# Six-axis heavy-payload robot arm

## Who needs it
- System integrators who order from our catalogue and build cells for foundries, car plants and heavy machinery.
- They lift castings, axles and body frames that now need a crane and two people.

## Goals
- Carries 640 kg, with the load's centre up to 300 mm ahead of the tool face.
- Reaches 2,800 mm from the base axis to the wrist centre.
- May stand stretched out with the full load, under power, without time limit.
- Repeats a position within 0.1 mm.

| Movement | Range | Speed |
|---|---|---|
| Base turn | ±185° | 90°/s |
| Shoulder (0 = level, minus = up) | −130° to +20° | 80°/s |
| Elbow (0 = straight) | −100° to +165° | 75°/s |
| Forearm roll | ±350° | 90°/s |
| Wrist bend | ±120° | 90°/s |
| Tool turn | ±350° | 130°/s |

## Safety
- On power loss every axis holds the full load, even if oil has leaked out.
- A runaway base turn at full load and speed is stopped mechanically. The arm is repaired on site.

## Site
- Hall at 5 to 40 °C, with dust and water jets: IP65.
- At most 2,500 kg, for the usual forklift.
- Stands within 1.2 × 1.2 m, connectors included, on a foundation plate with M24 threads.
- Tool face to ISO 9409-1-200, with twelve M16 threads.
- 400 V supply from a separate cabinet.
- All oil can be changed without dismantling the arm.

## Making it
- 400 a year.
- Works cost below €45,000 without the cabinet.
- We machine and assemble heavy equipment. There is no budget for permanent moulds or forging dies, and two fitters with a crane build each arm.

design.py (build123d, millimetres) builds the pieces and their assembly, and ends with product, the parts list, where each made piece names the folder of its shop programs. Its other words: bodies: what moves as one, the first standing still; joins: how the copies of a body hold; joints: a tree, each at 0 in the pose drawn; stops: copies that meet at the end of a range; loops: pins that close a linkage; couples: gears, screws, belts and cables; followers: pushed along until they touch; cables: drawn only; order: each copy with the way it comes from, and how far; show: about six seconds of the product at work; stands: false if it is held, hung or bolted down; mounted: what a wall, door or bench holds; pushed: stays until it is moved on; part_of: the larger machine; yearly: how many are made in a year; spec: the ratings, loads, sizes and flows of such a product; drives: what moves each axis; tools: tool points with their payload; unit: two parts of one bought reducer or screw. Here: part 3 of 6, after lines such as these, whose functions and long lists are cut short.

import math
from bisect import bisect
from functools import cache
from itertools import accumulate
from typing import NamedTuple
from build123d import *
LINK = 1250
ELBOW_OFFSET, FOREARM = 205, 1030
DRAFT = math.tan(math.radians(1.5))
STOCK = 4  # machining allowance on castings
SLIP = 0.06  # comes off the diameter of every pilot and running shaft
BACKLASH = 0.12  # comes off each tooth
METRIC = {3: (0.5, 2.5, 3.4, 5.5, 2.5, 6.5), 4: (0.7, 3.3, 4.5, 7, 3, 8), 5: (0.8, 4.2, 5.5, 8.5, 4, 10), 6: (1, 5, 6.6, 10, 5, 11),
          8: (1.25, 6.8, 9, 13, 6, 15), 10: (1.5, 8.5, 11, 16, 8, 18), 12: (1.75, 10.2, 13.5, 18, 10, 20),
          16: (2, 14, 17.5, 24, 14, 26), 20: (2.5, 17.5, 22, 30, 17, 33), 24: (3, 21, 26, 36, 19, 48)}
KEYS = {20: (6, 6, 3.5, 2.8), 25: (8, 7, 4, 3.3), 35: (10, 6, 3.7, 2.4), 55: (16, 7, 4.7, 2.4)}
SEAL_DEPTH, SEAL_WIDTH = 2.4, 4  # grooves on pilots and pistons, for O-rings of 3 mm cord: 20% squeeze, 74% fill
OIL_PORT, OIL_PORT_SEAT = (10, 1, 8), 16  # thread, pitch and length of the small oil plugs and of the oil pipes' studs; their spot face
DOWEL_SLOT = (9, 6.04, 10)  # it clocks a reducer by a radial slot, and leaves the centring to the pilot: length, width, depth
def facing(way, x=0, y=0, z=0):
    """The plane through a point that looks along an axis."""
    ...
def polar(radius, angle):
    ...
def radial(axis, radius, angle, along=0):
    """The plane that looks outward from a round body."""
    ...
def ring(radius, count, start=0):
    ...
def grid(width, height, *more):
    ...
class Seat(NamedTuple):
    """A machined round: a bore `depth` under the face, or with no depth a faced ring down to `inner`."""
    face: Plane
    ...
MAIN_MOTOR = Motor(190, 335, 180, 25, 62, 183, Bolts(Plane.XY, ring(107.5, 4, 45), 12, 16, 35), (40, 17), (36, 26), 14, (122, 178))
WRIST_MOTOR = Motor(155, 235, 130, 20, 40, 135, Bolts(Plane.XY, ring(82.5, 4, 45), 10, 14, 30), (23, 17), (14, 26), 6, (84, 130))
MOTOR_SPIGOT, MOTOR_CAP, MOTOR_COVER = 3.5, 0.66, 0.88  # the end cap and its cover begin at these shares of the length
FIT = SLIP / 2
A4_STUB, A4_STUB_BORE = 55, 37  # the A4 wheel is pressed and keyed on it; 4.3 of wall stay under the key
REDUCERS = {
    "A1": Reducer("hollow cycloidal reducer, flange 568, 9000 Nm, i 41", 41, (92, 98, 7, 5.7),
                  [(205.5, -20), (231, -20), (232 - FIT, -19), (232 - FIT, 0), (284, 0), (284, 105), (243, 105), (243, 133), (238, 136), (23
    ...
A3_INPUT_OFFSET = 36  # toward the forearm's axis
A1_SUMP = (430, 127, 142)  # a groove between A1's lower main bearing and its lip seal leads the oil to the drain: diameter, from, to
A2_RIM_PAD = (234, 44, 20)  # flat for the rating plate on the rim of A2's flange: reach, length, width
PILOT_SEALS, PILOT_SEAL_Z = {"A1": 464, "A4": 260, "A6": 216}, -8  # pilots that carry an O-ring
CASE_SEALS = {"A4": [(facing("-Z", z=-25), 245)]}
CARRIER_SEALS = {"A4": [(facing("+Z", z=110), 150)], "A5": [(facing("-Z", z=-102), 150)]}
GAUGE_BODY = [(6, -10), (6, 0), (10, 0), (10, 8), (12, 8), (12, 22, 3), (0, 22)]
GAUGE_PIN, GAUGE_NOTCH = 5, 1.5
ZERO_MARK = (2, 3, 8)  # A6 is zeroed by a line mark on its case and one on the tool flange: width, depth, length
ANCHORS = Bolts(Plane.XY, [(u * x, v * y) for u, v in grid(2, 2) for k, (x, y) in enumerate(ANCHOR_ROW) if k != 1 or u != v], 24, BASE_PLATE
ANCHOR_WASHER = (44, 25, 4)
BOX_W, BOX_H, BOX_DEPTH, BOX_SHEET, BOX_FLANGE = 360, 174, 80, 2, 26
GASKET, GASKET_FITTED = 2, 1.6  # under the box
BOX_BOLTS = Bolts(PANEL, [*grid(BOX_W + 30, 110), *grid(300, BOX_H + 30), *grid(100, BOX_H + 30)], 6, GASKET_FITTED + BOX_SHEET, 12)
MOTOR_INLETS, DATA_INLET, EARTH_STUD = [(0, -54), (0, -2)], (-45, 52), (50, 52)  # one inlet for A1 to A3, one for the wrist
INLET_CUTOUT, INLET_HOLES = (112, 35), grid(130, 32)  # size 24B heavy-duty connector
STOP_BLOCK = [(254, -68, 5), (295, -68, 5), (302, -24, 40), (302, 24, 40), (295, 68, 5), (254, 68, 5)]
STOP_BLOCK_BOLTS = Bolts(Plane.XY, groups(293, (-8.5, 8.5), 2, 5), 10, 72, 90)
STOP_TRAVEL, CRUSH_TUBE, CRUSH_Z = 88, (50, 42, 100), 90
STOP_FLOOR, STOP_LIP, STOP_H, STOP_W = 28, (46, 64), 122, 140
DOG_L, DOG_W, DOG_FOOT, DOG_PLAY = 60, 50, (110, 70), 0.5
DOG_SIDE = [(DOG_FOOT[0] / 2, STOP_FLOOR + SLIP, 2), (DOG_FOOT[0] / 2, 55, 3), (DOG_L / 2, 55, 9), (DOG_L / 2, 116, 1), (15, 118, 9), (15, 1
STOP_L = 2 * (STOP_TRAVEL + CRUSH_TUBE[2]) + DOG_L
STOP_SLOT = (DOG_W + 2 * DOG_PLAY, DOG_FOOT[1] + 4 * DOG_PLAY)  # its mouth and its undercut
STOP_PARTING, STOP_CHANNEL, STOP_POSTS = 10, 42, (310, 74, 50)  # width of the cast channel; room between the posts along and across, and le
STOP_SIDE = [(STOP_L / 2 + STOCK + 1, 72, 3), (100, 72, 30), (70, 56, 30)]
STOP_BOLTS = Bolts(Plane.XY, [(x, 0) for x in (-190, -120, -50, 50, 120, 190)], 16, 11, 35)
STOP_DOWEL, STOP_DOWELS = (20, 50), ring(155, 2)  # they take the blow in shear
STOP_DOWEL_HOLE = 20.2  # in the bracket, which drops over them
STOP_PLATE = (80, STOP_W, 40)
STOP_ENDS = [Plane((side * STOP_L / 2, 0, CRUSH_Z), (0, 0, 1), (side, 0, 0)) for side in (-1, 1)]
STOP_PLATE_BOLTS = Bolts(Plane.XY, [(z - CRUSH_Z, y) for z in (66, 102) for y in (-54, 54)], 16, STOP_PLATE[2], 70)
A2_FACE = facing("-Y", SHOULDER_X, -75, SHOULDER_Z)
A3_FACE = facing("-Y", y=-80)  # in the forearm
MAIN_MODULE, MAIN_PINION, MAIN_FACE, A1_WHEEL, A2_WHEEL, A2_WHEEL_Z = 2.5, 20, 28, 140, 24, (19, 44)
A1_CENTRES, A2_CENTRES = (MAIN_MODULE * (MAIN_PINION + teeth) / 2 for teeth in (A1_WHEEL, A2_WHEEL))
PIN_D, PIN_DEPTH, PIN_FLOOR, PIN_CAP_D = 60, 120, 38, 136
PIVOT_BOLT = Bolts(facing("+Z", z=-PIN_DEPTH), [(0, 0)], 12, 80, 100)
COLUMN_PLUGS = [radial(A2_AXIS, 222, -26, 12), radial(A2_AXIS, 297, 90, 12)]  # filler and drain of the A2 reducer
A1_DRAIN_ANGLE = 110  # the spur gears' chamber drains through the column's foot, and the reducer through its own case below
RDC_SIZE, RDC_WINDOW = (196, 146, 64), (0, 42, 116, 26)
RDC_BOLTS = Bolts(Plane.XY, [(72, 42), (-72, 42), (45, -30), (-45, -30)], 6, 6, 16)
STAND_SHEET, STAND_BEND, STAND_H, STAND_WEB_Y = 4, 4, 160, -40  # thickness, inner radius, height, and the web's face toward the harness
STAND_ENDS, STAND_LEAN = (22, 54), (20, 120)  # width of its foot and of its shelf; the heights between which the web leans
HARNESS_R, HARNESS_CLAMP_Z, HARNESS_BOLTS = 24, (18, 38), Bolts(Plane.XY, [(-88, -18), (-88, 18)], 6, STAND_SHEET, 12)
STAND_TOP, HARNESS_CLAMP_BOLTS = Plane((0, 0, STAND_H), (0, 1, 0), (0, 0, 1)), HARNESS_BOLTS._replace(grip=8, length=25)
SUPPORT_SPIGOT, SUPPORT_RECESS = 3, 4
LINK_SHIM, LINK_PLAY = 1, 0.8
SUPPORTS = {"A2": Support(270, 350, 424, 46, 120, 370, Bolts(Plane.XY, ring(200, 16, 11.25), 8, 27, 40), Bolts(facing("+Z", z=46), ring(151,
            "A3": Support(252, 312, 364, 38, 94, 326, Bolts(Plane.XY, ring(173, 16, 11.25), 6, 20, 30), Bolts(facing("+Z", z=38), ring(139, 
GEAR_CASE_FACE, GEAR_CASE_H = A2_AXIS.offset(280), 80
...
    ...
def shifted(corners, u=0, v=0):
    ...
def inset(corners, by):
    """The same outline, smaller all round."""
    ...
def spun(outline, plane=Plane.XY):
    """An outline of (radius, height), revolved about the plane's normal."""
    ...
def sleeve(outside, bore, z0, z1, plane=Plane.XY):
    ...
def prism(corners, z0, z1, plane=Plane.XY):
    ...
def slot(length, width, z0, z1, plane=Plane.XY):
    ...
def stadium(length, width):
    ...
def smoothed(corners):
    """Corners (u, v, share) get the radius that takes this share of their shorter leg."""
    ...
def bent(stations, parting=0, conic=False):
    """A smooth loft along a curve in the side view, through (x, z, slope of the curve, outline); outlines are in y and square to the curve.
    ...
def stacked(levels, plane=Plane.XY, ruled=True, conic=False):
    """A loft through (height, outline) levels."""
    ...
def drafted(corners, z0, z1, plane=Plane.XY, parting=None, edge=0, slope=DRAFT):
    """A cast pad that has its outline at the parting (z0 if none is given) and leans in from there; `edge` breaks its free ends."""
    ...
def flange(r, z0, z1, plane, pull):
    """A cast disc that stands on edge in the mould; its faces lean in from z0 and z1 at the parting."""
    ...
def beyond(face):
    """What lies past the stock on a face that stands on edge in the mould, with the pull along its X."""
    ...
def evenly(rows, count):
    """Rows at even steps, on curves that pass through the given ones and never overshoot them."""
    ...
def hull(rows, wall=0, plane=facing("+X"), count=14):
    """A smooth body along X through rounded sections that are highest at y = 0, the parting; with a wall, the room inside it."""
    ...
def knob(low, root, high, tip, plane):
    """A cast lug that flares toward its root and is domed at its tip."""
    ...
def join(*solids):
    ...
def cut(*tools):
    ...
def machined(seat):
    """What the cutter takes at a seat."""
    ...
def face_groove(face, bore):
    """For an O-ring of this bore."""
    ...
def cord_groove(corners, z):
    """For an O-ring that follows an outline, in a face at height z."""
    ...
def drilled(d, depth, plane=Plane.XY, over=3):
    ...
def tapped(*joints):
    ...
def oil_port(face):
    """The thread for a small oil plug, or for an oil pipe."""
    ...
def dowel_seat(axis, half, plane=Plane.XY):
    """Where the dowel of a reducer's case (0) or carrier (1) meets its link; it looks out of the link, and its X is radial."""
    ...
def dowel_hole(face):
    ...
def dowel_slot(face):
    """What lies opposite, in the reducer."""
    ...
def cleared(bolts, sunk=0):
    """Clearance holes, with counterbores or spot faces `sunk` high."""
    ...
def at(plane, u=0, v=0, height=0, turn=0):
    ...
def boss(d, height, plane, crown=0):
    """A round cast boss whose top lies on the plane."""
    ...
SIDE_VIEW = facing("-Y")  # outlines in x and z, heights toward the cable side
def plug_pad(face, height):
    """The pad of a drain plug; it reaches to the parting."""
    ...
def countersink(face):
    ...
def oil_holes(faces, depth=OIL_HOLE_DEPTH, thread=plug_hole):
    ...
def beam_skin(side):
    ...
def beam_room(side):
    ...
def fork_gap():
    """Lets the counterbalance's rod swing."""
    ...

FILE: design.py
def beam_seats(side):
    """At each hub: its face, and the recess that centres the reducer or the bearing."""
    beam = BEAMS[side]
    inward = "+Y" if beam.sign < 0 else "-Y"
    pilots = [(d, 7) for d in HUB_PILOTS] if side == "cable" else [(SUPPORTS["A2"].split, SUPPORT_RECESS), (SUPPORTS["A3"].split + LINK_PLAY, SUPPORT_RECESS + LINK_SHIM)]
    faces = [facing(inward, x, beam.sign * height) for x, height in zip((0, LINK), beam.faces)]
    return [[Seat(face, 2 * r - 10, inner=d - 110), Seat(face, d, depth)] for face, r, (d, depth) in zip(faces, beam.hubs, pilots)]


BRACE_FACES = {"cable": facing("+Y", BRACE_X, -BRACE_Y), "motor": facing("-Y", BRACE_X, BRACE_Y)}
KEEPER_FACE = at(FORK_FACE, turn=KEEPER_TILT)
BEAM_DOWELS = [dowel_seat("A2", 1, facing("-Y", 0, A2_FACE.origin.Y)), dowel_seat("A3", 1, facing("-Y", LINK, A3_FACE.origin.Y))]
FORK_BORE = Seat(FORK_FACE, PIN_D, -FORK_FACE_Y - FORK_BACK + 2, over=0)


def make_beam(side):
    with BuildPart() as beam:
        join(beam_skin(side))
        cut(beam_room(side))
        cut(*zip(*[map(machined, hub) for hub in beam_seats(side)]), prism(grid(120, 80), 0, STOCK + 2, BRACE_FACES[side]))
        cut([hole for bolts in BEAMS[side].bolts for hole in cleared(bolts, SPOT_FACE + 4)] + tapped(BRACE_BOLTS.on(BRACE_FACES[side])))
        if side == "cable":
            cut(fork_gap(), slot(KEEPER_SIZE[0] + 2, KEEPER_SIZE[1] + 2, 0, 10, KEEPER_FACE), machined(FORK_BORE), tapped(KEEPER_BOLTS.on(KEEPER_FACE), *BEAM_TAPS))
            cut([hole for face in HOLDER_FACES for hole in cleared(HOLDER_BOLTS.on(face), HOLDER_SUNK + 1)] + [dowel_hole(face) for face in BEAM_DOWELS])
        else:
            cut(tapped(BEAM_GAUGE))
    return beam.part


def make_cable_beam():
    return make_beam("cable")


def make_motor_beam():
    return make_beam("motor")


def dishes(wall=0):
    return [Solid.make_loft([Wire.make_circle(r + wall / 2, at(facing(way), x, 0, y - wall)) for y, x, r in FOREARM_DISH]) for way in ("-Y", "+Y")]


def throat_section(half, crown, knee, flare, depth):
    side = [(half, crown, 0.3), (half + 8, knee, 0.65), (flare, depth)]
    return smoothed([(0, 0), *side, (0, depth + 4), *[(-y, *more) for y, *more in reversed(side)]])

@cache
def forearm_skin():
    with BuildPart() as skin:
        join(hull(FOREARM_TUBE))
        cut(beyond(TAIL_FACE))
        cut(dishes())
        cut([drafted([(-50, way * 14, 3), (18, -way * 12, 6), (22, way * 30, 3), (-50, way * 30, 3)], 0, 70, face, slope=-DRAFT) for face, way in zip(FOREARM_SCOOPS, (1, -1))])
        join(spun(FOREARM_NOSE, A4_AXIS), drafted(FOREARM_WEB, -76, 70, SIDE_VIEW, 0, edge=10), spun(FOREARM_DRUM, A3_AXIS))
        join(bent([(x, z, slope, throat_section(*sizes)) for x, z, slope, *sizes in evenly(FOREARM_THROAT, 16)]))
        cut(beyond(A4_FACE))
        join(drafted(grid(MAIN_MOTOR.side + 6, MAIN_MOTOR.side + 6, 38), 90, A3_MOTOR.origin.Y + STOCK, A3_AXIS))
        # stop lugs, pads and bosses
        low, root, tip = FOREARM_LUG
        join([knob(math.copysign(low, high), root, high, tip, SIDE_VIEW) for high in FOREARM_LUG_TIPS], knob(*FOREARM_BACK_LUG, SIDE_VIEW))
        join([*[drafted(shifted(grid(36, 40, 5), x, top - 20), -52, 52, SIDE_VIEW, 0, edge=3) for x, top in FOREARM_TOP_PADS],
              *[drafted(grid(*size, 10), -60, 0, face, slope=0.06) for face, size in zip(FOREARM_SIDE_PADS, ((78, 42), [side + 10 for side in CLAMP_FOOT]))],
              *[boss(22, 80, face) for face in CLIP_FACES], boss(30, 56, FOREARM_GAUGE.face), plug_pad(FOREARM_PLUGS[0], 34)])
    return skin.part


@cache
def forearm_room():
    rows = [(TAIL_X + 26, -172, 172, 148, 320, 24, 34), *FOREARM_TUBE[1:4], (400, -165, 165, 48, 361, 150, 150), (NOSE_X - 42, -156, 156, 48, 362, 150, 150)]
    with BuildPart() as room:
        join(hull(rows, FOREARM_WALL))
        cut(dishes(FOREARM_WALL))
        join(prism(FOREARM_THROAT_ROOM, -48, 36, SIDE_VIEW))
        cut([spun([(0, y), (214, y, 12), (214, 190), (0, 190)], facing(way)) for way, y in (("-Y", 38), ("+Y", 66))])
        cut([prism(shifted(grid(92, 40, 10), -16, way * 3), -14, 50, face) for face, way in zip(FOREARM_SCOOPS, (1, -1))])  # keeps the wall under the scoops
        join(spun(FOREARM_DRUM_ROOM, A3_AXIS), drafted(grid(40, 76, 18), -26, -A3_CABLE_WALL, at(A3_SUPPORT, -113, -4), slope=0.3))  # the cables bend in a trough behind their holes
        join([spun([(0, -60), (134, -60), (134, -38), (126, -30), (126, 60), (0, 64)], A4_FACE), *[spun([(0, -40), (52, -40), (52, 50), (0, 52)], face) for face in TAIL_MOTORS.values()]])
    return room.part


FOREARM_DOWELS = [dowel_seat("A3", 0, A3_FACE), dowel_seat("A4", 0, A4_FACE)]


def make_forearm():
    with BuildPart() as forearm:
        join(forearm_skin())
        cut(forearm_room())
        cut(prism(grid(400, 400), 0, 20, TAIL_FACE), *[machined(seat) for seats in FOREARM_SEATS.values() for seat in seats])
        cut([*[sleeve(d, 0, -30, 12, at(A3_SUPPORT, x, y)) for x, y, d in A3_CABLE_HOLES], sleeve(GROMMET_D, 0, -GROMMET_DEPTH, 4, GROMMET_FACE), *oil_holes(FOREARM_PLUGS)])
        cut([*map(countersink, FOREARM_PLUGS[1:]), *map(dowel_hole, FOREARM_DOWELS)])
        cut(tapped(REDUCERS["A3"].case_bolts.on(A3_FACE), SUPPORTS["A3"].outer_bolts.on(A3_SUPPORT), MAIN_MOTOR.bolts.on(A3_MOTOR), REDUCERS["A4"].case_bolts.on(A4_FACE),
                   *[WRIST_MOTOR.bolts.on(face) for face in TAIL_MOTORS.values()], *FOREARM_TAPS))
    return forearm.part


NECK_VIEW = Plane((0, 0, 0), (0, 0, 1), (1, 0, 0))  # sections of the neck, which parts at z = 0
NECK_BOLTS = REDUCERS["A4"].output_bolts.on(facing("+X", NOSE_X - FOREARM))
NECK_COLLAR = Seat(NECK_BOLTS.face.offset(NECK_BOLTS.grip), 2 * (NECK_ROOT_R + STOCK) + 4, inner=188, over=6)
NECK_RIM = Seat(NECK_FACE.offset(-NECK_BOLTS.grip - 1), NECK_COLLAR.d, inner=2 * NECK_ROOT_R, over=NECK_BOLTS.grip + 2)  # it turns inside the A4 reducer's case
NECK_DOWELS = [dowel_seat("A4", 1, facing("+X", NOSE_X - FOREARM)), dowel_seat("A5", 1, A5_FACE)]


@cache
def neck_skin():
    side, face = NECK_SIDE.origin.Y - STOCK - 1, NECK_FLANGE.origin.Y + STOCK + 1.5
    with BuildPart() as skin:
        join(hull(NECK_ROWS, plane=NECK_VIEW, count=8))
        join(flange(NECK_ROOT_R + STOCK, -25, STOCK + 1.5, NECK_FACE, "+Z"))
        join(flange(NECK_BARREL_R + 2, side, face, facing("+Y"), "+Z") & spun([(0, side - 1), (NECK_BARREL_R, side - 1, 12), (NECK_BARREL_R, 80), (0, 80)], facing("+Y")))
        join(flange(NECK_FLANGE_R, 67, face, facing("+Y"), "+Z"))
        join([boss(30, 14, face) for face in NECK_PLUGS])
    return skin.part


@cache
def neck_room():
    with BuildPart() as room:
        join(hull([(NECK_X + 46, -80, 80, -76, 76, 68, 68), *NECK_ROWS[2:4], (-20, -72, 72, -60, 60, 26, 26)], NECK_WALL, NECK_VIEW, 6))
        join(spun([(0, -60), (46, -60), (46, 50), (0, 52)], NECK_FACE))
        join(spun([(0, -51), (68, -51, 10), (68, 52, 10), (48, 52), (48, 140), (0, 142)], facing("+Y")))
    return room.part


def make_wrist_neck():
    with BuildPart() as neck:
        join(neck_skin())
        cut(neck_room())
        cut(machined(NECK_COLLAR), machined(NECK_RIM), *[machined(seat) for seats in NECK_SEATS.values() for seat in seats])
        cut(cleared(NECK_BOLTS), cleared(REDUCERS["A5"].output_bolts.on(A5_FACE), 6), tapped(TRUNNION_BOLTS.on(NECK_SIDE)), oil_holes(NECK_PLUGS))
        cut(tapped(CARTRIDGE_BOLTS.on(CARTRIDGE_FACE)), [dowel_hole(face) for face in NECK_DOWELS])
    return neck.part


@cache
def head_skin():
    def wedge(y, h):
        back = 120 + (y / 60) ** 2
        return [(back, 26, 20), (222, h, 12), (front, h - 1), (front, 1 - h), (222, -h, 12), (back, -26, 20)]

    def cheek(y, *radii):
        half = [*radii, *radii[-1:] * 5]
        points = [polar(r, 15 * k) for k, r in enumerate(half + half[-2:0:-1])]
        return Wire([at(facing("+Y"), height=y) * Edge.make_spline(points, periodic=True, parameters=list(range(len(points) + 1)))])

    front, (y, *radii), (depth, wall), inner = A6_FACE.origin.X + STOCK + 3, CHEEK_ROWS[1], CHEEK_HOLLOW, -CHEEK_GAP[0]
    with BuildPart() as skin:
        join(Solid.make_loft([cheek(*row) for row in [CHEEK_ROWS[0], *evenly(CHEEK_ROWS[1:], 12)]]))
        cut(Solid.make_loft([cheek(CHEEK_GAP[1] + height, *[r - wall - less for r in radii]) for height, less in ((-2, -2), (depth, 3))]))
        join(spun(CHEEK_RIM, facing("+Y")), stacked([(-y, wedge(y, h)) for y, h in HEAD_ROWS], SIDE_VIEW, ruled=False))
        cut(beyond(A6_FACE))
        levels = [(inner, CHEEK_EDGE), (inner + 0.3 * CHEEK_EDGE, 0.3 * CHEEK_EDGE), (inner + CHEEK_EDGE, 0), (STOCK - COVER_FACE.origin.Y, 1.5)]
        join(stacked([(height, inset(CHEEK_OUTLINE, less - 1.6)) for height, less in levels], SIDE_VIEW))
    return skin.part


@cache
def head_room():
    with BuildPart() as room:
        join(spun([(0, -180), (49, -180), (51, -60), (118, -60), (118, 164), (116, 168), (115, 240), (0, 240)], facing("+Y")))
        # chamber of the front mitre gears, the hollow root of the round cheek, and the cored gear pocket with the front trunnion's well
        join(prism(HEAD_CHAMBER, -40, 84, facing("+Y")) & sleeve(196, 0, -130, 40, A6_FACE))
        join(prism(CHEEK_ROOM, 70, 122, facing("+Y")))
        join(drafted(shifted(grid(2 * SIDE_CENTRES + 92, 92, 45), SIDE_CENTRES), STOCK, 60, GEAR_FLOOR), sleeve(TRUNNION_D - 4, 0, STOCK, TRUNNION_H + 10, FRONT_TRUNNION))
    return room.part


def gear_pocket(z0, z1, plane):
    (rear, large), (front, small) = GEAR_POCKET
    return sleeve(2 * large, 0, z0, z1, at(plane, rear)), slot(front - rear + 2 * small, 2 * small, z0, z1, at(plane, (front + rear) / 2))


HEAD_DOWELS = [dowel_seat("A5", 0, A5_FACE), dowel_seat("A6", 0, A6_FACE)]


def make_swivel_head():
    with BuildPart() as head:
        join(head_skin())
        cut(head_room())
        cut(prism(grid(600, 400), 0, 10, COVER_FACE), prism(grid(400, 400), 0, 10, A6_FACE), *gear_pocket(0, 30, GEAR_FLOOR))
        cut(*[machined(seat) for seats in HEAD_SEATS.values() for seat in seats])
        cut(tapped(RIM_TAPS, REDUCERS["A6"].case_bolts.on(A6_FACE), COVER_BOLTS.on(COVER_FACE), TRUNNION_BOLTS.on(FRONT_TRUNNION)))
        cut([*oil_holes(HEAD_PLUGS, thread=oil_port), *map(dowel_hole, HEAD_DOWELS)])
    return head.part


@cache
def cover_skin():
    crown = [(x - math.copysign(8, x), math.copysign(COVER_CROWN, z), 22) for x, z, _ in CHEEK_OUTLINE]
    with BuildPart() as skin:
        join(stacked([(1 - STOCK, CHEEK_OUTLINE), (COVER_RIM, inset(CHEEK_OUTLINE, 0.4)), (COVER_RIM + 3, inset(CHEEK_OUTLINE, 3)), (COVER_H, crown)]))
    return skin.part


def make_side_cover():
    with BuildPart() as cover:
        join(cover_skin())
        cut(prism(grid(600, 400), -10, 0), *gear_pocket(-1, COVER_POCKET, Plane.XY), cleared(COVER_BOLTS, COVER_H), cord_groove(COVER_SEAL, 0))
    return cover.part


# ================================================================ gears and shafts

def tooth_gaps(module, teeth, z0, z1):
    """What the hob takes; a tooth stands on +X."""
    flank = tooth_outline(module, teeth, BACKLASH, 6)
    (root, _), (tip, _) = flank[0], flank[-1]
    pitch = 360 / teeth
    sides = [[polar(r, half) for r, half in flank], [polar(r, pitch - half) for r, half in flank]]
    beyond = polar(tip + 2 * module, pitch / 2)
    edges = [Edge.make_three_point_arc(sides[0][0], polar(root, pitch / 2), sides[1][0])]
    for side in sides:
        edges += [Edge.make_line(*side[:2]), Edge.make_spline(side[1:]), Edge.make_line(side[-1], beyond)]
    gap = Solid.extrude(Pos(0, 0, z0 - 1) * Face(Wire(edges)), (0, 0, z1 - z0 + 2))
    return [Rot(0, 0, k * pitch) * gap for k in range(teeth)]


def make_turned(name):
    with BuildPart() as piece:
        join(spun(TURNED[name]))
    return piece.part


def make_gear(name, module, teeth, face, keyed=0):
    with BuildPart() as gear:
        join(spun(TURNED[name]))
        cut(tooth_gaps(module, teeth, 0, face))
        if keyed:
            cut(keyway(keyed, -1, 80))
        if name in SET_SCREWS:
            cut(tapped(SET_SCREWS[name]))
    return gear.part


def make_main_pinion():
    return make_gear("main pinion", MAIN_MODULE, MAIN_PINION, MAIN_FACE, MAIN_MOTOR.shaft)


def make_wrist_pinion():
    return make_gear("wrist pinion", WRIST_MODULE, WRIST_PINION, WRIST_FACE, SHAFT_D)


def make_a4_wheel():
    return make_gear("A4 wheel", WRIST_MODULE, WRIST_WHEEL, WRIST_FACE, A4_STUB)


def make_a5_wheel():
    return make_gear("A5 wheel", WRIST_MODULE, WRIST_WHEEL, WRIST_FACE, TUBE_D)


def make_side_gear():
    return make_gear("side gear", SIDE_MODULE, SIDE_TEETH, SIDE_FACE, SHAFT_D)


def make_idler():
    return make_gear("idler", SIDE_MODULE, SIDE_TEETH, SIDE_FACE)


def make_a1_wheel():
    with BuildPart() as wheel:
        with BuildSketch():
            Circle(tip_radius(MAIN_MODULE, A1_WHEEL))
        extrude(amount=A1_WHEEL_W)
        cut(tooth_gaps(MAIN_MODULE, A1_WHEEL, 0, A1_WHEEL_W), machined(A1_WHEEL_BORE), cleared(A1_WHEEL_BOLTS))
    return wheel.part


def make_shoulder_shaft():
    with BuildPart() as shaft:
        join(spun(TURNED["shoulder shaft"]))
        cut(tooth_gaps(MAIN_MODULE, A2_WHEEL, *A2_WHEEL_Z), key_seats(*SHAFT_KEYS["shoulder shaft"]))
    return shaft.part


def key_seats(d, keys):
    """Round-ended, and straight for the length of each key."""
    width, height, sunk, _ = KEYS[d]
    return [slot(length + width, width, 0, height, Plane((d / 2 - sunk, 0, z + length / 2), (0, 0, 1), (1, 0, 0))) for z, length in keys]


def end_keys(length):
    """The keys of a drive shaft, in its coupling and in its gear."""
    return [(KEY_FROM_END, COUPLING_KEY), (length - KEY_FROM_END - KEY_LENGTH[SHAFT_D], KEY_LENGTH[SHAFT_D])]


# each shaft's diameter, and the start and length of its keys
SHAFT_KEYS = {"connecting shaft": (SHAFT_D, end_keys(TAIL_SHAFT_L)), "A6 shaft": (SHAFT_D, end_keys(A6_SHAFT[1] - A6_SHAFT[0])),
              "A5 tube": (TUBE_D, [(z, KEY_LENGTH[TUBE_D]) for z in (A5_WHEEL_SEAT, A5_TUBE_L - KEY_LENGTH[TUBE_D] - 2)]),
              "cross shaft": (SHAFT_D, [(z, KEY_LENGTH[SHAFT_D]) for z in (5, CROSS_SHAFT_L - SIDE_FACE + 0.5)]),
              "shoulder shaft": (25, [(SHOULDER_SHAFT_END + KEY_FROM_END, KEY_LENGTH[25])])}


def make_keyed_shaft(name):
    with BuildPart() as shaft:
        join(spun(TURNED[name]))
        cut(key_seats(*SHAFT_KEYS[name]))
    return shaft.part


def make_connecting_shaft():
    return make_keyed_shaft("connecting shaft")


def make_a6_shaft():
    return make_keyed_shaft("A6 shaft")


def make_a5_tube():
    return make_keyed_shaft("A5 tube")


def make_cross_shaft():
    return make_keyed_shaft("cross shaft")


def make_coupling():
    with BuildPart() as coupling:
        join(spun(TURNED["coupling"]))
        cut(keyway(SHAFT_D, -1, COUPLING_L + 1), tapped(SET_SCREWS["coupling"]))
    return coupling.part


def make_cable_tube():
    return make_turned("cable tube")


def make_cartridge():
    with BuildPart() as cartridge:
        join(spun(TURNED["cartridge"]))
        cut(cleared(CARTRIDGE_BOLTS, 10))
    return cartridge.part


def make_shaft_guard():
    outside, bore, length = GUARD
    with BuildPart() as guard:
        with BuildSketch():
            Circle(outside / 2)
            Circle(bore / 2, mode=Mode.SUBTRACT)
        extrude(amount=length)
        cut(prism(shifted(grid(outside, outside), GUARD_FLAT + outside / 2), GUARD_FOOT[1], GUARD_OPEN))
    return guard.part


def make_idler_pin():
    return make_turned("idler pin")


def make_trunnion():
    with BuildPart() as trunnion:
        join(spun(TURNED["trunnion"]))
        cut(cleared(TRUNNION_BOLTS, 10), face_groove(facing("-Z"), TRUNNION_SEAL))
    return trunnion.part


FLANGE_PINNED = dowel_seat("A6", 1, FLANGE_REDUCER)


def make_tool_flange():
    with BuildPart() as flange:
        join(spun(TURNED["tool flange"]))
        cut(tapped(FLANGE_TAPS), cleared(FLANGE_BOLTS, 20), drilled(*FLANGE_DOWEL, FLANGE_DOWEL_AT), dowel_hole(FLANGE_PINNED))
        cut(slot(2 * ZERO_MARK[2], ZERO_MARK[0], -ZERO_MARK[1], 1, FLANGE_MARK))
    return flange.part


def bearing_seat(face, size, more=0):
    """The bore for a bearing and `more` under it, and the groove for the circlip over it."""
    _, outside, width, _ = BEARINGS[size]
    groove, _, groove_width = BORE_CLIPS[outside]
    return Seat(face, outside, BEARING_SUNK + width + more, over=0), Seat(face.offset(-BEARING_SUNK), groove, over=groove_width)


WRIST_CASE_LOBE, WRIST_CASE_PASSAGE = 2 * tip_radius(WRIST_MODULE, WRIST_PINION) + 4, 30.5
WRIST_CASE_BEARINGS = [bearing_seat(facing("-Z", x, y, WRIST_CASE_POCKET), "NJ204", TAIL_SHAFT_SEATS[1] - TAIL_SHAFT_SEATS[0]) for x, y in WRIST_CASE_SHAFTS]
WRIST_CASE_CENTRE = bearing_seat(facing("-Z", z=WRIST_CASE_POCKET), "6007")
WRIST_CASE_SEALS = [Seat(facing("+Z", x, y, WRIST_CASE_H - GUARD_FOOT[1]), *SHAFT_SEALS[SHAFT_D][1:], over=0) for x, y in WRIST_CASE_SHAFTS]
WRIST_CASE_MOTOR = Seat(facing("+Z", z=WRIST_CASE_H), WRIST_MOTOR.pilot, 5)
WRIST_CASE_PINNED = [facing("-Z", x, y) for x, y in WRIST_CASE_DOWELS]


@cache
def wrist_case_skin():
    top, (x, _) = WRIST_CASE_H + STOCK, WRIST_CASE_SKIN[3][:2]
    with BuildPart() as skin:
        join(spun(WRIST_CASE_SKIN))
        for (foot, tip), spots in zip(WRIST_CASE_TOWERS, (WRIST_CASE_SHAFTS, WRIST_MOTOR.bolts.spots)):
            join([spun([(0, WRIST_CASE_PARTING), (foot, WRIST_CASE_PARTING), (tip, top), (0, top)], at(Plane.XY, *spot)) for spot in spots])
        join(drafted(inset([*WRIST_CASE_SHAFTS, *WRIST_MOTOR.bolts.spots[2:]], -12), WRIST_CASE_PARTING, top))  # ties the towers to the nearer bosses
        join(drafted(grid(WRIST_CASE_PORT_W, 2 * x - 1, 3), WRIST_CASE_PARTING, WRIST_CASE_RIM - 2, edge=3))
    return skin.part


def make_wrist_gear_case():
    with BuildPart() as case:
        join(wrist_case_skin())
        cut(spun(WRIST_CASE_ROOM))
        cut(sleeve(300, 0, -10, 0), sleeve(300, 0, 0, 10, WRIST_CASE_MOTOR.face), sleeve(300, WRIST_CASE_D, 0, WRIST_CASE_RIM))
        cut(sleeve(WRIST_CASE_FLOOR, 0, 0, WRIST_CASE_POCKET), machined(WRIST_CASE_MOTOR))
        for (seat, groove), seal in zip(WRIST_CASE_BEARINGS, WRIST_CASE_SEALS):
            cut(sleeve(WRIST_CASE_LOBE, 0, 0, WRIST_CASE_POCKET + 1, seat.face), machined(seat), machined(groove), sleeve(WRIST_CASE_PASSAGE, 0, -WRIST_CASE_H, 0, seat.face))
            cut(sleeve(seal.d, 0, -seal.depth, 1, seal.face), sleeve(GUARD_FOOT[0], 0, 0, GUARD_FOOT[1] + 1, seal.face))
        cut(*map(machined, WRIST_CASE_CENTRE), oil_holes(WRIST_CASE_PORTS, WRIST_CASE_OIL_WAY, oil_port), [dowel_hole(face) for face in WRIST_CASE_PINNED])
        cut(cleared(WRIST_CASE_BOLTS, 2 * SPOT_FACE), tapped(WRIST_MOTOR.bolts.on(WRIST_CASE_MOTOR.face)))
    return case.part


GEAR_CASE_MOTOR = at(Plane.XY, 0, A2_CENTRES, GEAR_CASE_H, A2_MOTOR_ROLL)
GEAR_CASE_BEARING, GEAR_CASE_PASSAGE = bearing_seat(facing("+Z", z=GEAR_CASE_FLOOR), "NUP2205"), 37
GEAR_CASE_SEAL = Seat(facing("-Z", z=-GEAR_CASE_SPIGOT[1]), *SHAFT_SEALS[25][1:], over=0)
GEAR_CASE_LOBES = [(0, 2 * tip_radius(MAIN_MODULE, A2_WHEEL) + 3), (A2_CENTRES, 2 * tip_radius(MAIN_MODULE, MAIN_PINION) + 5)]


@cache
def gear_case_skin():
    top, under, (spigot, height), middle = GEAR_CASE_H + STOCK, GEAR_CASE_H - GEAR_CASE_PLATE, GEAR_CASE_SPIGOT, GEAR_CASE_MOTOR.offset(-GEAR_CASE_H)
    with BuildPart() as skin:
        join(drafted(grid(MAIN_MOTOR.side, MAIN_MOTOR.side, MAIN_MOTOR.flange[1]), under, top, middle, GEAR_CASE_PARTING))
        join(drafted(GEAR_CASE_STEM, -STOCK, top, parting=GEAR_CASE_PARTING))
        join([spun([(0, under - 18), (12, under - 18, 3), (14, under + 1), (0, under + 1)], at(middle, *spot)) for spot in MAIN_MOTOR.bolts.spots])
        join(spun([(0, -height - STOCK), (spigot / 2 + STOCK - 1, -height - STOCK), (spigot / 2 + STOCK, 0), (0, 0)]))
    return skin.part

@cache
def gear_case_room():
    r = GEAR_CASE_PASSAGE / 2 - STOCK
    with BuildPart() as room:
        join(drafted(GEAR_CASE_ROOM, GEAR_CASE_FLOOR + STOCK, GEAR_CASE_H + 40, parting=GEAR_CASE_FLOOR + STOCK + 40))
        join(spun([(0, -50), (r - 1, -50), (r, -GEAR_CASE_SPIGOT[1]), (r, GEAR_CASE_FLOOR + 10), (0, GEAR_CASE_FLOOR + 10)]))
    return room.part


def make_shoulder_gear_case():
    (spigot, height), under = GEAR_CASE_SPIGOT, facing("-Z")
    with BuildPart() as case:
        join(gear_case_skin())
        cut(gear_case_room())
        cut(prism(grid(300, 300), 0, 10, GEAR_CASE_MOTOR), sleeve(240, spigot - SLIP, 0, height + 10, under), sleeve(240, 0, height, height + 10, under))
        cut(machined(Seat(GEAR_CASE_MOTOR, MAIN_MOTOR.pilot, 5)), *[sleeve(d, 0, GEAR_CASE_FLOOR, GEAR_CASE_H, facing("+Z", 0, y)) for y, d in GEAR_CASE_LOBES])
        cut(*map(machined, GEAR_CASE_BEARING), sleeve(GEAR_CASE_PASSAGE, 0, -GEAR_CASE_SPIGOT[1], 0), machined(GEAR_CASE_SEAL), oil_holes(GEAR_CASE_PLUGS, GEAR_CASE_OIL_WAY))
        cut(cleared(GEAR_CASE_BOLTS, GEAR_CASE_H), tapped(MAIN_MOTOR.bolts.on(GEAR_CASE_MOTOR)))
    return case.part


def make_elbow_motor_flange():
    with BuildPart() as flange:
        with BuildSketch():
            add(rounded(ELBOW_FOOT_OUTLINE))
        extrude(amount=ELBOW_FLANGE_FOOT)
        with BuildSketch(Plane.XY.offset(ELBOW_FLANGE_FOOT)):
            add(rounded(ELBOW_FLANGE_OUTLINE))
        extrude(amount=ELBOW_FLANGE_H - ELBOW_FLANGE_FOOT)
        join(sleeve(ELBOW_FLANGE_SPIGOT, 0, -MOTOR_SPIGOT, 0))
        cut(machined(Seat(ELBOW_FLANGE_TOP, MAIN_MOTOR.pilot, ELBOW_RECESS)), sleeve(ELBOW_FLANGE_BORE, 0, -40, 0, ELBOW_FLANGE_TOP))
        cut([face_groove(*seal) for seal in ELBOW_SEALS])
        cut(cleared(MAIN_MOTOR.bolts, ELBOW_FLANGE_H), tapped(ELBOW_MOTOR_BOLTS.on(ELBOW_FLANGE_TOP)))
    return flange.part


# ================================================================ counterbalance

def make_pivot_pin():
    with BuildPart() as pin:
        join(spun(TURNED["pivot pin"]))
        cut(tapped(PIN_BOLTS.on(facing("+Z", z=EYE_W + 1.5))), cleared(PIVOT_BOLT, PIN_DEPTH))
    return pin.part


def make_rod_pin():
    with BuildPart() as pin:
        join(spun(TURNED["rod pin"]))
        cut(tapped(PIN_BOLTS))
    return pin.part


def make_rear_eye():
    with BuildPart() as eye:
        join(spun(TURNED["rear eye"]))
        split(bisect_by=facing("+X", EYE_FLAT), keep=Keep.BOTTOM)
        cut(tapped(GREASE_PORT), drilled(GREASE_PORT.core, GREASE_DEPTH, GREASE_PORT.face))
    return eye.part


def make_barrel_cap():
    with BuildPart() as cap:
        join(spun(TURNED["barrel cap"]))
        # the air behind the piston breathes through the valve
        cut(sleeve(BREATHER_SEAT, 0, 0, 10, BREATHER_PORT.face), tapped(BREATHER_PORT), drilled(*BREATHER_WAYS[0], BREATHER_PORT.face))
        cut(sleeve(CAP_WELL[0], 0, CAP_H - CAP_WELL[1], CAP_H + 1), drilled(*BREATHER_WAYS[1], facing("+Z", z=CAP_H)))
    return cap.part


def make_barrel():
    return make_turned("barrel")


MANIFOLD_OUTLINE = [(-x, y, r) for x, y, r in MANIFOLD_SIDE] + MANIFOLD_SIDE[::-1]
OIL_WAYS = (MANIFOLD_TOP - 28, -MANIFOLD_FOOT - 28, 24)  # how deep the three valve ports are drilled
GLAND_SEAT = Seat(facing("+Z", z=MANIFOLD_H), GLAND_D, MANIFOLD_H - HONED_ON, over=0)


def make_manifold():
    with BuildPart() as manifold:
        with BuildSketch():
            add(rounded(MANIFOLD_OUTLINE))
        extrude(amount=MANIFOLD_H)
        cut(machined(GLAND_SEAT), spun([(0, HONED_ON), *bevelled(BORE_D / 2, HONED_ON, BORE_LEAD, 1, -1), (BORE_D / 2, 0), (0, 0)]), sleeve(BARREL_SOCKET.d, 0, -1, BARREL_SOCKET.depth))
        cut(tapped(GLAND_BOLTS.on(facing("+Z", z=MANIFOLD_H)), *VALVE_PORTS), tapped(*ACCUMULATOR_PORTS))
        cut(*[drilled(port.core, depth, port.face) for depth, port in zip(OIL_WAYS, VALVE_PORTS)])
        cut([sleeve(OIL_PORT_SEAT, 0, 0, 5, face) for face in BLEED_PORTS], tapped(*map(oil_port, BLEED_PORTS)))
    return manifold.part


def make_gland():
    with BuildPart() as gland:
        join(spun(TURNED["gland"]))
        cut(cleared(GLAND_BOLTS, 12))
    return gland.part


def make_piston():
    return make_turned("piston")


ROD_ENDS = [PISTON_BOLT.on(facing("-Z")), ROD_STUD.on(facing("+Z", z=ROD_LENGTH))]


def make_piston_rod():
    with BuildPart() as rod:
        join(spun(TURNED["piston rod"]))
        cut(tapped(*ROD_ENDS), [prism(shifted(grid(10, ROD_D), side * (ROD_FLATS[0] / 2 + 5)), *ROD_FLATS[1:]) for side in (1, -1)])
    return rod.part


ROD_EYE_OUTLINE = [(ROD_EYE_R, ROD_EYE_R, ROD_EYE_R - 1), (-24, ROD_EYE_R, ROD_EYE_R), (-ROD_EYE_FOOT, 22, 6), (-ROD_EYE_FOOT, -22, 6), (-24, -ROD_EYE_R, ROD_EYE_R), (ROD_EYE_R, -ROD_EYE_R, ROD_EYE_R - 1)]
ROD_EYE_SEAT = Seat(facing("+Z", z=ROD_EYE_W / 2), NEEDLE_BEARING[1], ROD_EYE_W + 0.5, over=0)


def make_rod_eye():
    with BuildPart() as eye:
        with BuildSketch():
            add(rounded(ROD_EYE_OUTLINE))
        extrude(amount=ROD_EYE_W / 2, both=True)
        cut(machined(ROD_EYE_SEAT), machined(ROD_EYE_SEAT._replace(face=facing("-Z", z=-ROD_EYE_W / 2))))
        cut(tapped(ROD_STUD.on(facing("-X", -ROD_EYE_FOOT)), ROD_GREASE_PORT), drilled(ROD_GREASE_PORT.core, GREASE_DEPTH, ROD_GREASE_PORT.face))
    return eye.part


# ================================================================ A1 stop

@cache
def stop_bracket_skin():
    (along, across, brace), lip, end = STOP_POSTS, STOP_LIP[1], STOP_L / 2 + 20
    half = STOP_SIDE + [(-x, y, r) for x, y, r in reversed(STOP_SIDE)]
    with BuildPart() as skin:
        join(drafted(half + [(-x, -y, r) for x, y, r in half], -STOCK, STOP_H - 2, parting=STOP_PARTING, edge=2))
        cut(prism([(brace - along / 2, lip, 20), (along / 2 - brace, lip, 20), (along / 2, STOP_H), (-along / 2, STOP_H)], -STOP_W, STOP_W, SIDE_VIEW))
        cut(*[drafted(grid(2 * end, width), floor, STOP_H, slope=-DRAFT) for width, floor in ((across, lip), (STOP_CHANNEL, STOP_FLOOR + STOCK))])
    return skin.part


def make_stop_bracket():
    with BuildPart() as bracket:
        join(stop_bracket_skin())
        cut(prism(grid(2 * STOP_L, 2 * STOP_W), -10, 0), [prism(grid(2 * STOP_H, 2 * STOP_W), 0, 10, end) for end in STOP_ENDS])
        cut([prism(grid(2 * STOP_L, width), STOP_FLOOR, top) for width, top in zip(STOP_SLOT, (STOP_H, STOP_LIP[0]))])
        cut(cleared(STOP_BOLTS, STOP_FLOOR), [sleeve(STOP_DOWEL_HOLE, 0, -1, STOP_FLOOR + 1, at(Plane.XY, *spot)) for spot in STOP_DOWELS])
        cut(tapped(*map(STOP_PLATE_BOLTS.on, STOP_ENDS)))
    return bracket.part


STOP_PLATE_OUTLINE = shifted(grid(*STOP_PLATE[:2], 6), STOP_H - CRUSH_Z - STOP_PLATE[0] / 2)


def make_stop_plate():
    return make_plate(rounded(STOP_PLATE_OUTLINE), STOP_PLATE[2], STOP_PLATE_BOLTS)


def make_crush_tube():
    outside, bore, length = CRUSH_TUBE
    with BuildPart() as tube:
        with BuildSketch():
            Circle(outside / 2)
            Circle(bore / 2, mode=Mode.SUBTRACT)
        extrude(amount=length)
    return tube.part


DOG_OUTLINE = DOG_SIDE + [(-x, y, r) for x, y, r in reversed(DOG_SIDE)]
DOG_FLANKS = [facing(way, 0, STOP_LIP[0] - DOG_PLAY + STOP_H / 2, side * DOG_W / 2) for way, side in (("+Z", 1), ("-Z", -1))]


def make_stop_dog():
    with BuildPart() as dog:
        with BuildSketch():
            add(rounded(DOG_OUTLINE))
        extrude(amount=DOG_FOOT[1] / 2, both=True)
        cut([prism(grid(2 * DOG_FOOT[0], STOP_H), 0, DOG_W, flank) for flank in DOG_FLANKS])
    return dog.part


# ================================================================ plates, brace and boxes

def make_plate(outline, thickness, *joints):
    with BuildPart() as plate:
        with BuildSketch():
            add(outline)
            for bolts in joints:
                with Locations(*bolts.spots):
                    Circle(METRIC[bolts.size][2] / 2, mode=Mode.SUBTRACT)
        extrude(amount=thickness)
    return plate.part


def make_keeper_plate():
    return make_plate(stadium(*KEEPER_SIZE[:2]), KEEPER_SIZE[2], KEEPER_BOLTS, PIN_BOLTS)


def make_pin_cap():
    return make_plate(Face(Wire.make_circle(PIN_CAP_D / 2)), PIN_BOLTS.grip, PIN_BOLTS)


def make_brace_plate():
    return make_plate(rounded(grid(*BRACE_PLATE[:2], 8)), BRACE_PLATE[2], BRACE_BOLTS)


def make_brace_shim():
    return make_plate(rounded(grid(*BRACE_PLATE[:2], 8)), LINK_SHIM, BRACE_BOLTS)


def make_elbow_shim():
    support = SUPPORTS["A3"]
    return make_plate(Face(Wire.make_circle(support.split / 2), [Wire.make_circle(support.bore / 2 + 1)]), LINK_SHIM, support.inner_bolts)


def make_box_gasket():
    frame = rounded(grid(BOX_W + 2 * BOX_FLANGE, BOX_H + 2 * BOX_FLANGE, 20)) - rounded(grid(BOX_W - 16, BOX_H - 16, 6))
    return make_plate(frame, GASKET, BOX_BOLTS)


def make_resolver_box_lid():
    return make_plate(rounded(grid(*RDC_SIZE[:2], 10)), RDC_LID_BOLTS.grip, RDC_LID_BOLTS)


def make_resolver_board():
    with BuildPart() as board:
        with BuildSketch():
            Rectangle(*BOARD[:2])
            with Locations(*BOARD_BOLTS.spots):
                Circle(1.6, mode=Mode.SUBTRACT)
        extrude(amount=BOARD[2])
    return board.part


def make_brace_tube():
    width, height, wall = BRACE_TUBE
    with BuildPart() as tube:
        with BuildSketch():
            RectangleRounded(width, height, 2 * wall)
            RectangleRounded(width - 2 * wall, height - 2 * wall, wall, mode=Mode.SUBTRACT)
        extrude(amount=BRACE_HALF, both=True)
        cut(sleeve(BRACE_VENT, 0, -wall - 1, 1, facing("+Y", y=height / 2)))  # vent for welding
    return tube.part


@cache
def resolver_box_skin():
    """It parts at its mounting face, so that its room needs no core."""
    width, height, depth = RDC_SIZE
    with BuildPart() as skin:
        join(drafted(inset(grid(width, height, 10), -depth * DRAFT), -STOCK, depth + STOCK, parting=0))
        cut(drafted(RDC_ROOM, depth + STOCK + 1, RDC_FLOOR + STOCK, edge=3))
    return skin.part


def make_resolver_box():
    width, height, depth = RDC_SIZE
    with BuildPart() as box:
        join(resolver_box_skin())
        cut([prism(grid(2 * width, 2 * height), z, z + 10) for z in (-10, depth)], prism(RDC_FLAT, RDC_FLOOR, depth))
        cut(slot(*RDC_WINDOW[2:], -1, RDC_FLOOR + 1, at(Plane.XY, *RDC_WINDOW[:2])))
        cut(cleared(RDC_BOLTS), tapped(STANDOFF_STUDS, RDC_LID_BOLTS.on(facing("+Z", z=depth))), cord_groove(RDC_SEAL, depth))
    return box.part


BOX_BEND = 2  # inner radius; the four corner seams are filled with sealant
BOX_HOLES = [*[(x, y, METRIC[BOX_BOLTS.size][2]) for x, y in BOX_BOLTS.spots], *[(x, y, METRIC[4][2]) for inlet in MOTOR_INLETS for x, y in shifted(INLET_HOLES, *inlet)], (*DATA_INLET, 25), (*EARTH_STUD, 9)]


def make_connector_box():
    t, small, large = BOX_SHEET, BOX_BEND, BOX_BEND + BOX_SHEET
    with BuildPart() as box:
        for w, plane, reach in ((BOX_W / 2, Plane.XZ, BOX_H / 2 - large), (BOX_H / 2, Plane.YZ, BOX_W / 2 - large)):
            half = [(w, BOX_DEPTH, large), (w, t, small), (w + BOX_FLANGE, t), (w + BOX_FLANGE, 0), (w - t, 0, large), (w - t, BOX_DEPTH - t, small)]
            with BuildSketch(plane):
                add(rounded(half + [(-c[0], *c[1:]) for c in reversed(half)]))
            extrude(amount=reach, both=True)
        cut([sleeve(d, 0, -1, BOX_DEPTH + 1, facing("+Z", x, y)) for x, y, d in BOX_HOLES], [prism(shifted(grid(*INLET_CUTOUT, 2), *inlet), 0, BOX_DEPTH + 1) for inlet in MOTOR_INLETS])
    return box.part


STAND_X, STAND_SHELF_Y = HARNESS_BOLTS.spots[0][0] - 3, HARNESS_BOLTS.spots[0][0] - STAND_ENDS[0] / 2  # the middle of the foot, and the shelf's end


def stand_outline(low, high, lift=0):
    """The stand from the side, or its blank: foot, leaning web and shelf between `low` and `high`."""
    (foot, shelf), (knee, shoulder) = (size / 2 for size in STAND_ENDS), (z + lift for z in STAND_LEAN)
    return [(STAND_X - foot, low), (STAND_X + foot, low), (STAND_X + foot, knee, 10), (shelf, shoulder, 10), (shelf, high), (-shelf, high), (-shelf, shoulder + 16, 10), (STAND_X - foot, knee + 20, 10)]


def make_harness_stand():
    t, small, large, y, toe = STAND_SHEET, STAND_BEND, STAND_BEND + STAND_SHEET, STAND_WEB_Y, STAND_ENDS[1] / 2
    with BuildPart() as stand:
        with BuildSketch(Plane.YZ):
            add(rounded([(toe, 0), (toe, t), (y, t, small), (y, STAND_H, large), (STAND_SHELF_Y, STAND_H), (STAND_SHELF_Y, STAND_H - t), (y - t, STAND_H - t, small), (y - t, 0, large)]))
        extrude(amount=STAND_H, both=True)
        with BuildSketch(Plane.XZ):
            add(rounded(stand_outline(0, STAND_H)))
        extrude(amount=STAND_H, both=True, mode=Mode.INTERSECT)
        cut(cleared(HARNESS_BOLTS), cleared(HARNESS_BOLTS.on(STAND_TOP.offset(-t))))
    return stand.part


# ================================================================ bought units and standard parts

def key_shape(d, z0, z1):
    """A square-ended parallel key in a shaft along Z, on its +X side."""
    width, height, sunk, _ = KEYS[d]
    return prism(shifted(grid(height, width), d / 2 - sunk + height / 2), z0, z1)


def keyway(d, z0, z1):
    width, _, _, depth = KEYS[d]
    return prism([(0, -width / 2), (d / 2 + depth, -width / 2), (d / 2 + depth, width / 2), (0, width / 2)], z0, z1)


def hexagon(across):
    return ring(across / math.sqrt(3), 6)


def motor_sockets(motor):
    """Mouths of the power and the resolver socket; they look toward the flange."""
    return [facing("-Z", x, motor.side / 2 + max(22, d / 2 + 6), motor.length - 72) for x, d in zip((-24, 24), motor.plugs)]


def motor_bays(motor):
    """Where the winding, the brake and the resolver lie in the housing: diameter, from, to."""
    return [(motor.iron[1], 30, 0.64 * motor.length), (0.68 * motor.side, 0.69 * motor.length, 0.82 * motor.length), (52, 0.87 * motor.length, 0.95 * motor.length)]


def make_motor_housing(motor):
    def section(across, along):
        """Four lands, and a channel for a screw at each corner; the lands on X and on Y are cut back by these steps."""
        (x, v), (y, u) = ((half - back / 4, notch - back) for back in (across, along))
        quarter = [(x, v - 8), (x - 7, v), (u + 5 + across / 3, v), (u, v + 5 + across / 3), (u, y - 7), (u - 8, y)]
        upper = quarter + [(-a, b) for a, b in reversed(quarter)]
        return upper + [(-a, -b) for a, b in upper]

    half, notch = motor.side / 2, motor.bolts.spots[0][0] - METRIC[motor.bolts.size][3] / 2 - 3
    (thickness, ear), cap, cover = motor.flange, MOTOR_CAP * motor.length, MOTOR_COVER * motor.length
    square, end = grid(motor.side, motor.side, ear), section(motor.step + 3, 5)
    with BuildPart() as housing:
        join(stacked([(0, square), (thickness - 2, square), (thickness, inset(square, 2))]), sleeve(motor.pilot - SLIP, 0, -MOTOR_SPIGOT, 0))
        join(prism(inset(section(0, 0), 1), thickness - 2, cap), prism(inset(section(motor.step, 0), 2), cap, cover))
        join(stacked([(cover, inset(end, 2)), (motor.length - 10, inset(end, 2)), (motor.length, [(0.9 * u, 0.9 * v) for u, v in end])]))
        for mouth, d in zip(motor_sockets(motor), motor.plugs):
            join(spun([(0, -44), (d / 2 + 1.5, -44, 5), (d / 2 + 1.5, -10), (d / 2, -10), (d / 2, 0), (0, 0)], mouth), prism(shifted(grid(d, 26), mouth.origin.X, half + 7), mouth.origin.Z + 14, mouth.origin.Z + 38))
        # sunk heads of the end cap's screws
        for angle, back in ((0, motor.step), (180, motor.step), (270, 0)):
            side, reach = radial(Plane.XY, half - 2 - back / 4, angle, 0.72 * motor.length), notch - back - 16
            cut([hollow for v in (-reach, reach) for hollow in (sleeve(10, 8.5, -2, 1, at(side, 0, v)), prism(hexagon(4), -2, 1, at(side, 0, v)))])
        cut(cleared(motor.bolts, thickness + 1 - motor.bolts.grip), face_groove(facing("-Z"), motor.seal))
        cut(sleeve(motor.shaft + 10, 0, -5, 0.96 * motor.length), *[sleeve(d, 0, z0, z1) for d, z0, z1 in motor_bays(motor)])
    return housing.part


def make_motor_rotor(motor):
    r, journal, drum, tip = motor.shaft / 2, motor.shaft / 2 + 5 - FIT, motor.iron[0] / 2, -motor.shaft_length
    with BuildPart() as rotor:
        join(spun([(0, tip), (r - 1, tip), (r + SNUG, tip + 1), (r + SNUG, -6), (journal, -6), (journal, 30.2), (drum, 30.2), (drum, 0.64 * motor.length - 0.2),
                   (journal, 0.64 * motor.length - 0.2), (journal, 0.95 * motor.length), (0, 0.95 * motor.length)]))
        join(key_shape(motor.shaft, tip + 3, -9))
    return rotor.part


def make_motor_insert(motor, bay):
    """The stator (0), the holding brake (1) or the resolver (2)."""
    d, z0, z1 = motor_bays(motor)[bay]
    with BuildPart() as insert:
        join(sleeve(d, motor.shaft + 11 if bay else motor.iron[0] + 1.6, z0, z1))
    return insert.part


def race_rooms(reducer):
    """Rooms of the two main bearings and of the lip seal."""
    r, size, first, second, lip = reducer.race
    shaft, outside, width = reducer.seal
    return [*[sleeve(2 * r + size, 2 * r - size, z - size / 2, z + size / 2) for z in (first, second)], sleeve(outside, shaft - 0.2, lip - width / 2, lip + width / 2)]


def gauge_seat(axis):
    """On the case's rim, or on the back of A5's."""
    r, angle, z, _ = REDUCERS[axis].gauge
    return facing("+Z", *polar(r, angle), z) if axis == "A5" else radial(Plane.XY, r, angle, z)


def in_frame(frame, plane):
    return Plane(frame.location.inverse() * plane.location)


# A pipe leads from each of the column's and the forearm's oil plugs, through the room for the cables, to the gears: plug and length
OIL_PIPES = {"A2": list(zip(COLUMN_PLUGS, (29, 104))), "A3": list(zip(FOREARM_PLUGS, (57, 29))), "wrist": [(face, 16) for face in FOREARM_PLUGS[2:4]],
             "A4": [(face, 15) for face in FOREARM_PLUGS[4:]]}
PIPE_SUNK = 11
REDUCER_PORTS = {axis: [in_frame(face, plug.offset(-PIPE_SUNK - length)) for plug, length in OIL_PIPES[axis]] for axis, face in (("A2", A2_FACE), ("A3", A3_FACE), ("A4", A4_FACE))}
REDUCER_PORTS["A1"] = [radial(Plane.XY, 237, -A1_DRAIN_ANGLE, 137)]  # at the lowest point of its oil room


def make_reducer_case(axis):
    reducer = REDUCERS[axis]
    with BuildPart() as case:
        join(spun(reducer.case))
        if axis == "A1":
            # scallops between the screws, and the stop block in front
            cut([prism([(252, -17, 8), (300, -21), (300, 21), (252, 17, 8)], 48, 106, at(Plane.XY, turn=10 + 20 * k)) for k in range(1, 17)])
            join(prism(STOP_BLOCK, 0, STOP_BLOCK_BOLTS.grip), prism([(285, -42), (372, -22, 5), (372, 22, 5), (285, 42)], 38, 66))
            cut(cleared(STOP_BLOCK_BOLTS), sleeve(A1_SUMP[0], 0, *A1_SUMP[1:]), sleeve(OIL_PORT_SEAT, 0, 0, 8, REDUCER_PORTS[axis][0]))
        if axis == "A2":
            reach, length, width = A2_RIM_PAD
            join(prism(shifted(grid(10, length), reach - 5), 0, width))
        if axis == "A3":
            cut(sleeve(60, 0, -112, -96, facing("+Z", y=A3_INPUT_OFFSET)))
        if axis == "A4":
            # a hole and a slot for the dowels of the wrist's gear case
            hole, other = (at(WRIST_CASE_TAPS.face, *spot) for spot in WRIST_CASE_DOWELS)
            cut(tapped(WRIST_CASE_TAPS), drilled(*DOWEL_SLOT[1:], hole), dowel_slot(Plane(other.location * FLIP)))
        if axis in REDUCER_PORTS:
            cut(oil_holes(REDUCER_PORTS[axis], 18 if axis in OIL_PIPES else 34, oil_port))
        if reducer.gauge:
            cut(sleeve(12, 0, -10, 1, gauge_seat(axis)), sleeve(GAUGE_PIN + SLIP, 0, -reducer.gauge[3], 0, gauge_seat(axis)))
        else:
            cut(prism(shifted(grid(2 * ZERO_MARK[1], ZERO_MARK[0]), 114), 33 - ZERO_MARK[2], 34))
        if axis in PILOT_SEALS:
            cut(sleeve(PILOT_SEALS[axis] + 1, PILOT_SEALS[axis] - 2 * SEAL_DEPTH, PILOT_SEAL_Z - SEAL_WIDTH / 2, PILOT_SEAL_Z + SEAL_WIDTH / 2))
        cut(cleared(reducer.case_bolts, 10 * (axis == "A5")), dowel_slot(dowel_seat(axis, 0)), race_rooms(reducer), *[face_groove(*seal) for seal in CASE_SEALS.get(axis, [])])
    return case.part


def make_reducer_carrier(axis):
    reducer = REDUCERS[axis]
    with BuildPart() as carrier:
        join(spun(reducer.carrier))
        cut(tapped(reducer.output_bolts), dowel_slot(dowel_seat(axis, 1)), race_rooms(reducer)[:2], *[face_groove(*seal) for seal in CARRIER_SEALS.get(axis, [])])
        if reducer.gauge:
            tip = Plane(CARRIER_AT[axis].inverse() * on(REDUCER_AT[axis], gauge_seat(axis), 0, 0, -reducer.gauge[3]))
            cut(prism([(-GAUGE_NOTCH, 0), (1, -GAUGE_NOTCH - 1), (1, GAUGE_NOTCH + 1)], -4, 4, Plane(tip.origin, tip.z_dir, tip.x_dir)))
    return carrier.part


def make_reducer_gauge(axis):
    """A capped cartridge for the mastering probe, with its sealed pin lifted off the carrier."""
    reach, r = REDUCERS[axis].gauge[3] - 0.2, GAUGE_PIN / 2
    with BuildPart() as gauge:
        join(spun([(0, -reach), (r, r - reach), (r, -10), *GAUGE_BODY]))
    return gauge.part


def make_reducer_input(axis):
    with BuildPart() as shaft:
        join(spun(REDUCERS[axis].input))
        end = min(z for _, z, *_ in REDUCERS[axis].input)
        if axis == "A1":
            cut(tapped(A1_WHEEL_BOLTS.on(A1_WHEEL_FACE)))
        elif axis in SUPPORTS:
            cut(keyway(MAIN_MOTOR.shaft, end - 1, end + (65 if axis == "A2" else 58)))
        else:
            d, length = {"A4": (A4_STUB, 16), "A5": (35, 22), "A6": (20, 20)}[axis]
            join(key_shape(d, end + 1.5, end + 1.5 + length))
    return shaft.part


def make_main_bearing(axis):
    r, size = REDUCERS[axis].race[:2]
    with BuildPart() as bearing:
        join(spun([(r - size / 2 + FIT, FIT - size / 2, 1), (r + size / 2, FIT - size / 2, 1), (r + size / 2, size / 2 - FIT, 1), (r - size / 2 + FIT, size / 2 - FIT, 1)]))
    return bearing.part

def make_lip_seal(shaft, outside, width):
    """DIN 3760."""
    r, top = shaft / 2 + 0.01, outside / 2
    with BuildPart() as seal:
        join(spun([(r + 1, 0), (top, 0), (top, width), (top - 1.5, width), (top - 1.5, 2), (r + 2.5, 2), (r + 2, width - 1), (r, width - 2), (r, width - 3)]))
    return seal.part


def make_support_ring(axis, outer):
    s = SUPPORTS[axis]
    mid, top, r = s.width / 2 - 2, s.width - SUPPORT_RECESS - 6, s.split / 2
    pilot = s.pilot / 2
    with BuildPart() as half:
        if outer:
            join(spun([(r, SUPPORT_SPIGOT + 0.5), (pilot, SUPPORT_SPIGOT + 0.5), (pilot, 0), (s.outside / 2, 0), (s.outside / 2, top, 2), (r, top), (r, mid + 7), (r + 7, mid), (r, mid - 7)]))
            cut(cleared(s.outer_bolts, 12))
        else:
            r -= 0.05
            join(spun([(s.bore / 2, SUPPORT_SPIGOT + 2), (r, SUPPORT_SPIGOT + 2), (r, mid - 7), (r + 7, mid), (r, mid + 7), (r, s.width - 1), (r - 1, s.width), (s.bore / 2, s.width)]))
            cut(tapped(s.inner_bolts))
    return half.part


def make_bearing_ring(name, outer):
    bore, outside, width, inner = BEARINGS[name]
    with BuildPart() as half:
        r, back = (inner / 2 + FIT, outside / 2 + SNUG) if outer else (inner / 2, bore / 2 - SNUG)
        join(spun([(back, 0, -0.3), (r, 0), (r, width / 2 - 2), (r + 2, width / 2), (r, width / 2 + 2), (r, width), (back, width, -0.3)]))
    return half.part


def tooth_outline(module, teeth, backlash, steps):
    """(radius, half angle in degrees) up one involute flank, from the root to the tip."""
    pitch, pressure = module * teeth / 2, math.radians(20)
    base, root, tip = pitch * math.cos(pressure), pitch - 1.25 * module, pitch + 1.02 * module
    involute = lambda r: math.sqrt(max(r * r / base / base - 1, 0)) - math.acos(min(base / r, 1))
    half = (math.pi * module / 2 - backlash) / 2 / pitch + involute(pitch)
    return [(r, math.degrees(half - involute(r))) for r in (root + (tip - root) * k / steps for k in range(steps + 1))]


def make_mitre_gear(size):
    """Its apex is the origin, and its hub points to -Z."""
    module, teeth, width, bore, hub, back, floor = MITRES[size]
    r, c = module * teeth / 2, math.sqrt(0.5)
    toe = 1 - width * c / r
    flank = [((r + (v - r / c) * c) / (r - (v - r / c) * c), half / c) for v, half in tooth_outline(module, teeth / c, 0.15, 4)]
    star = [polar(slope, 360 * k / teeth + way * half) for k in range(teeth) for way in (-1, 1) for slope, half in flank[::-way]]
    tip, root = (r + module * c, module * c - r), (r - 2 * module * c, -2 * module * c - r)
    with BuildPart() as gear:
        join(spun([(bore / 2 - SNUG, -floor), (toe * root[0] - 1, -floor), (toe * root[0], toe * root[1]), (toe * tip[0] - 0.05, toe * tip[1] - 0.05), (tip[0] - 0.05, tip[1] - 0.05), root, (hub / 2, root[1] - 4), (hub / 2, -back), (bore / 2 - SNUG, -back)]))
        add(stacked([(-z, [(u * z, v * z) for u, v in star]) for z in (r / 2, back + 1)]), mode=Mode.INTERSECT, clean=False)
        cut(keyway(bore, -back - 1, 0), tapped(SET_SCREWS[size]))
        if size == "large":
            _, outside, depth, _ = BEARINGS["6004"]
            cut(sleeve(outside, 0, -floor - depth, 1 - floor))  # seat of the A6 shaft's bearing
    return gear.part


def make_screw(size, length):
    """ISO 4762."""
    _, _, _, head, key, _ = METRIC[size]
    end = min(0.6, size * 0.12)
    with BuildPart() as screw:
        join(spun([(0, -length), (size / 2 - end, -length), (size / 2, end - length), (size / 2, 0), (head / 2, 0), (head / 2, 0.9 * size), (0.44 * head, size), (0, size)]))
        cut(prism(hexagon(key), 0.45 * size, size + 1))
    return screw.part


def make_anchor_bolt():
    with BuildPart() as bolt:
        join(prism(hexagon(36), 0, 15))
        add(spun([(0, 0), (21, 0), (21, 13), (17.5, 15), (0, 15)]), mode=Mode.INTERSECT)
        join(sleeve(ANCHORS.size, 0, -ANCHORS.grip - ANCHOR_WASHER[2], 0))
    return bolt.part


def make_ring(outside, bore, height):
    """A washer, shim or needle bearing, standing on z = 0."""
    with BuildPart() as part:
        join(sleeve(outside, bore, 0, height))
    return part.part


def make_circlip(shaft):
    groove, thickness, _ = CIRCLIPS[shaft]
    with BuildPart() as clip:
        join(sleeve(groove + 6, groove, 0, thickness))
        cut(prism([(0, 1), (-shaft, 2), (-shaft, -2), (0, -1)], 0, thickness))
    return clip.part
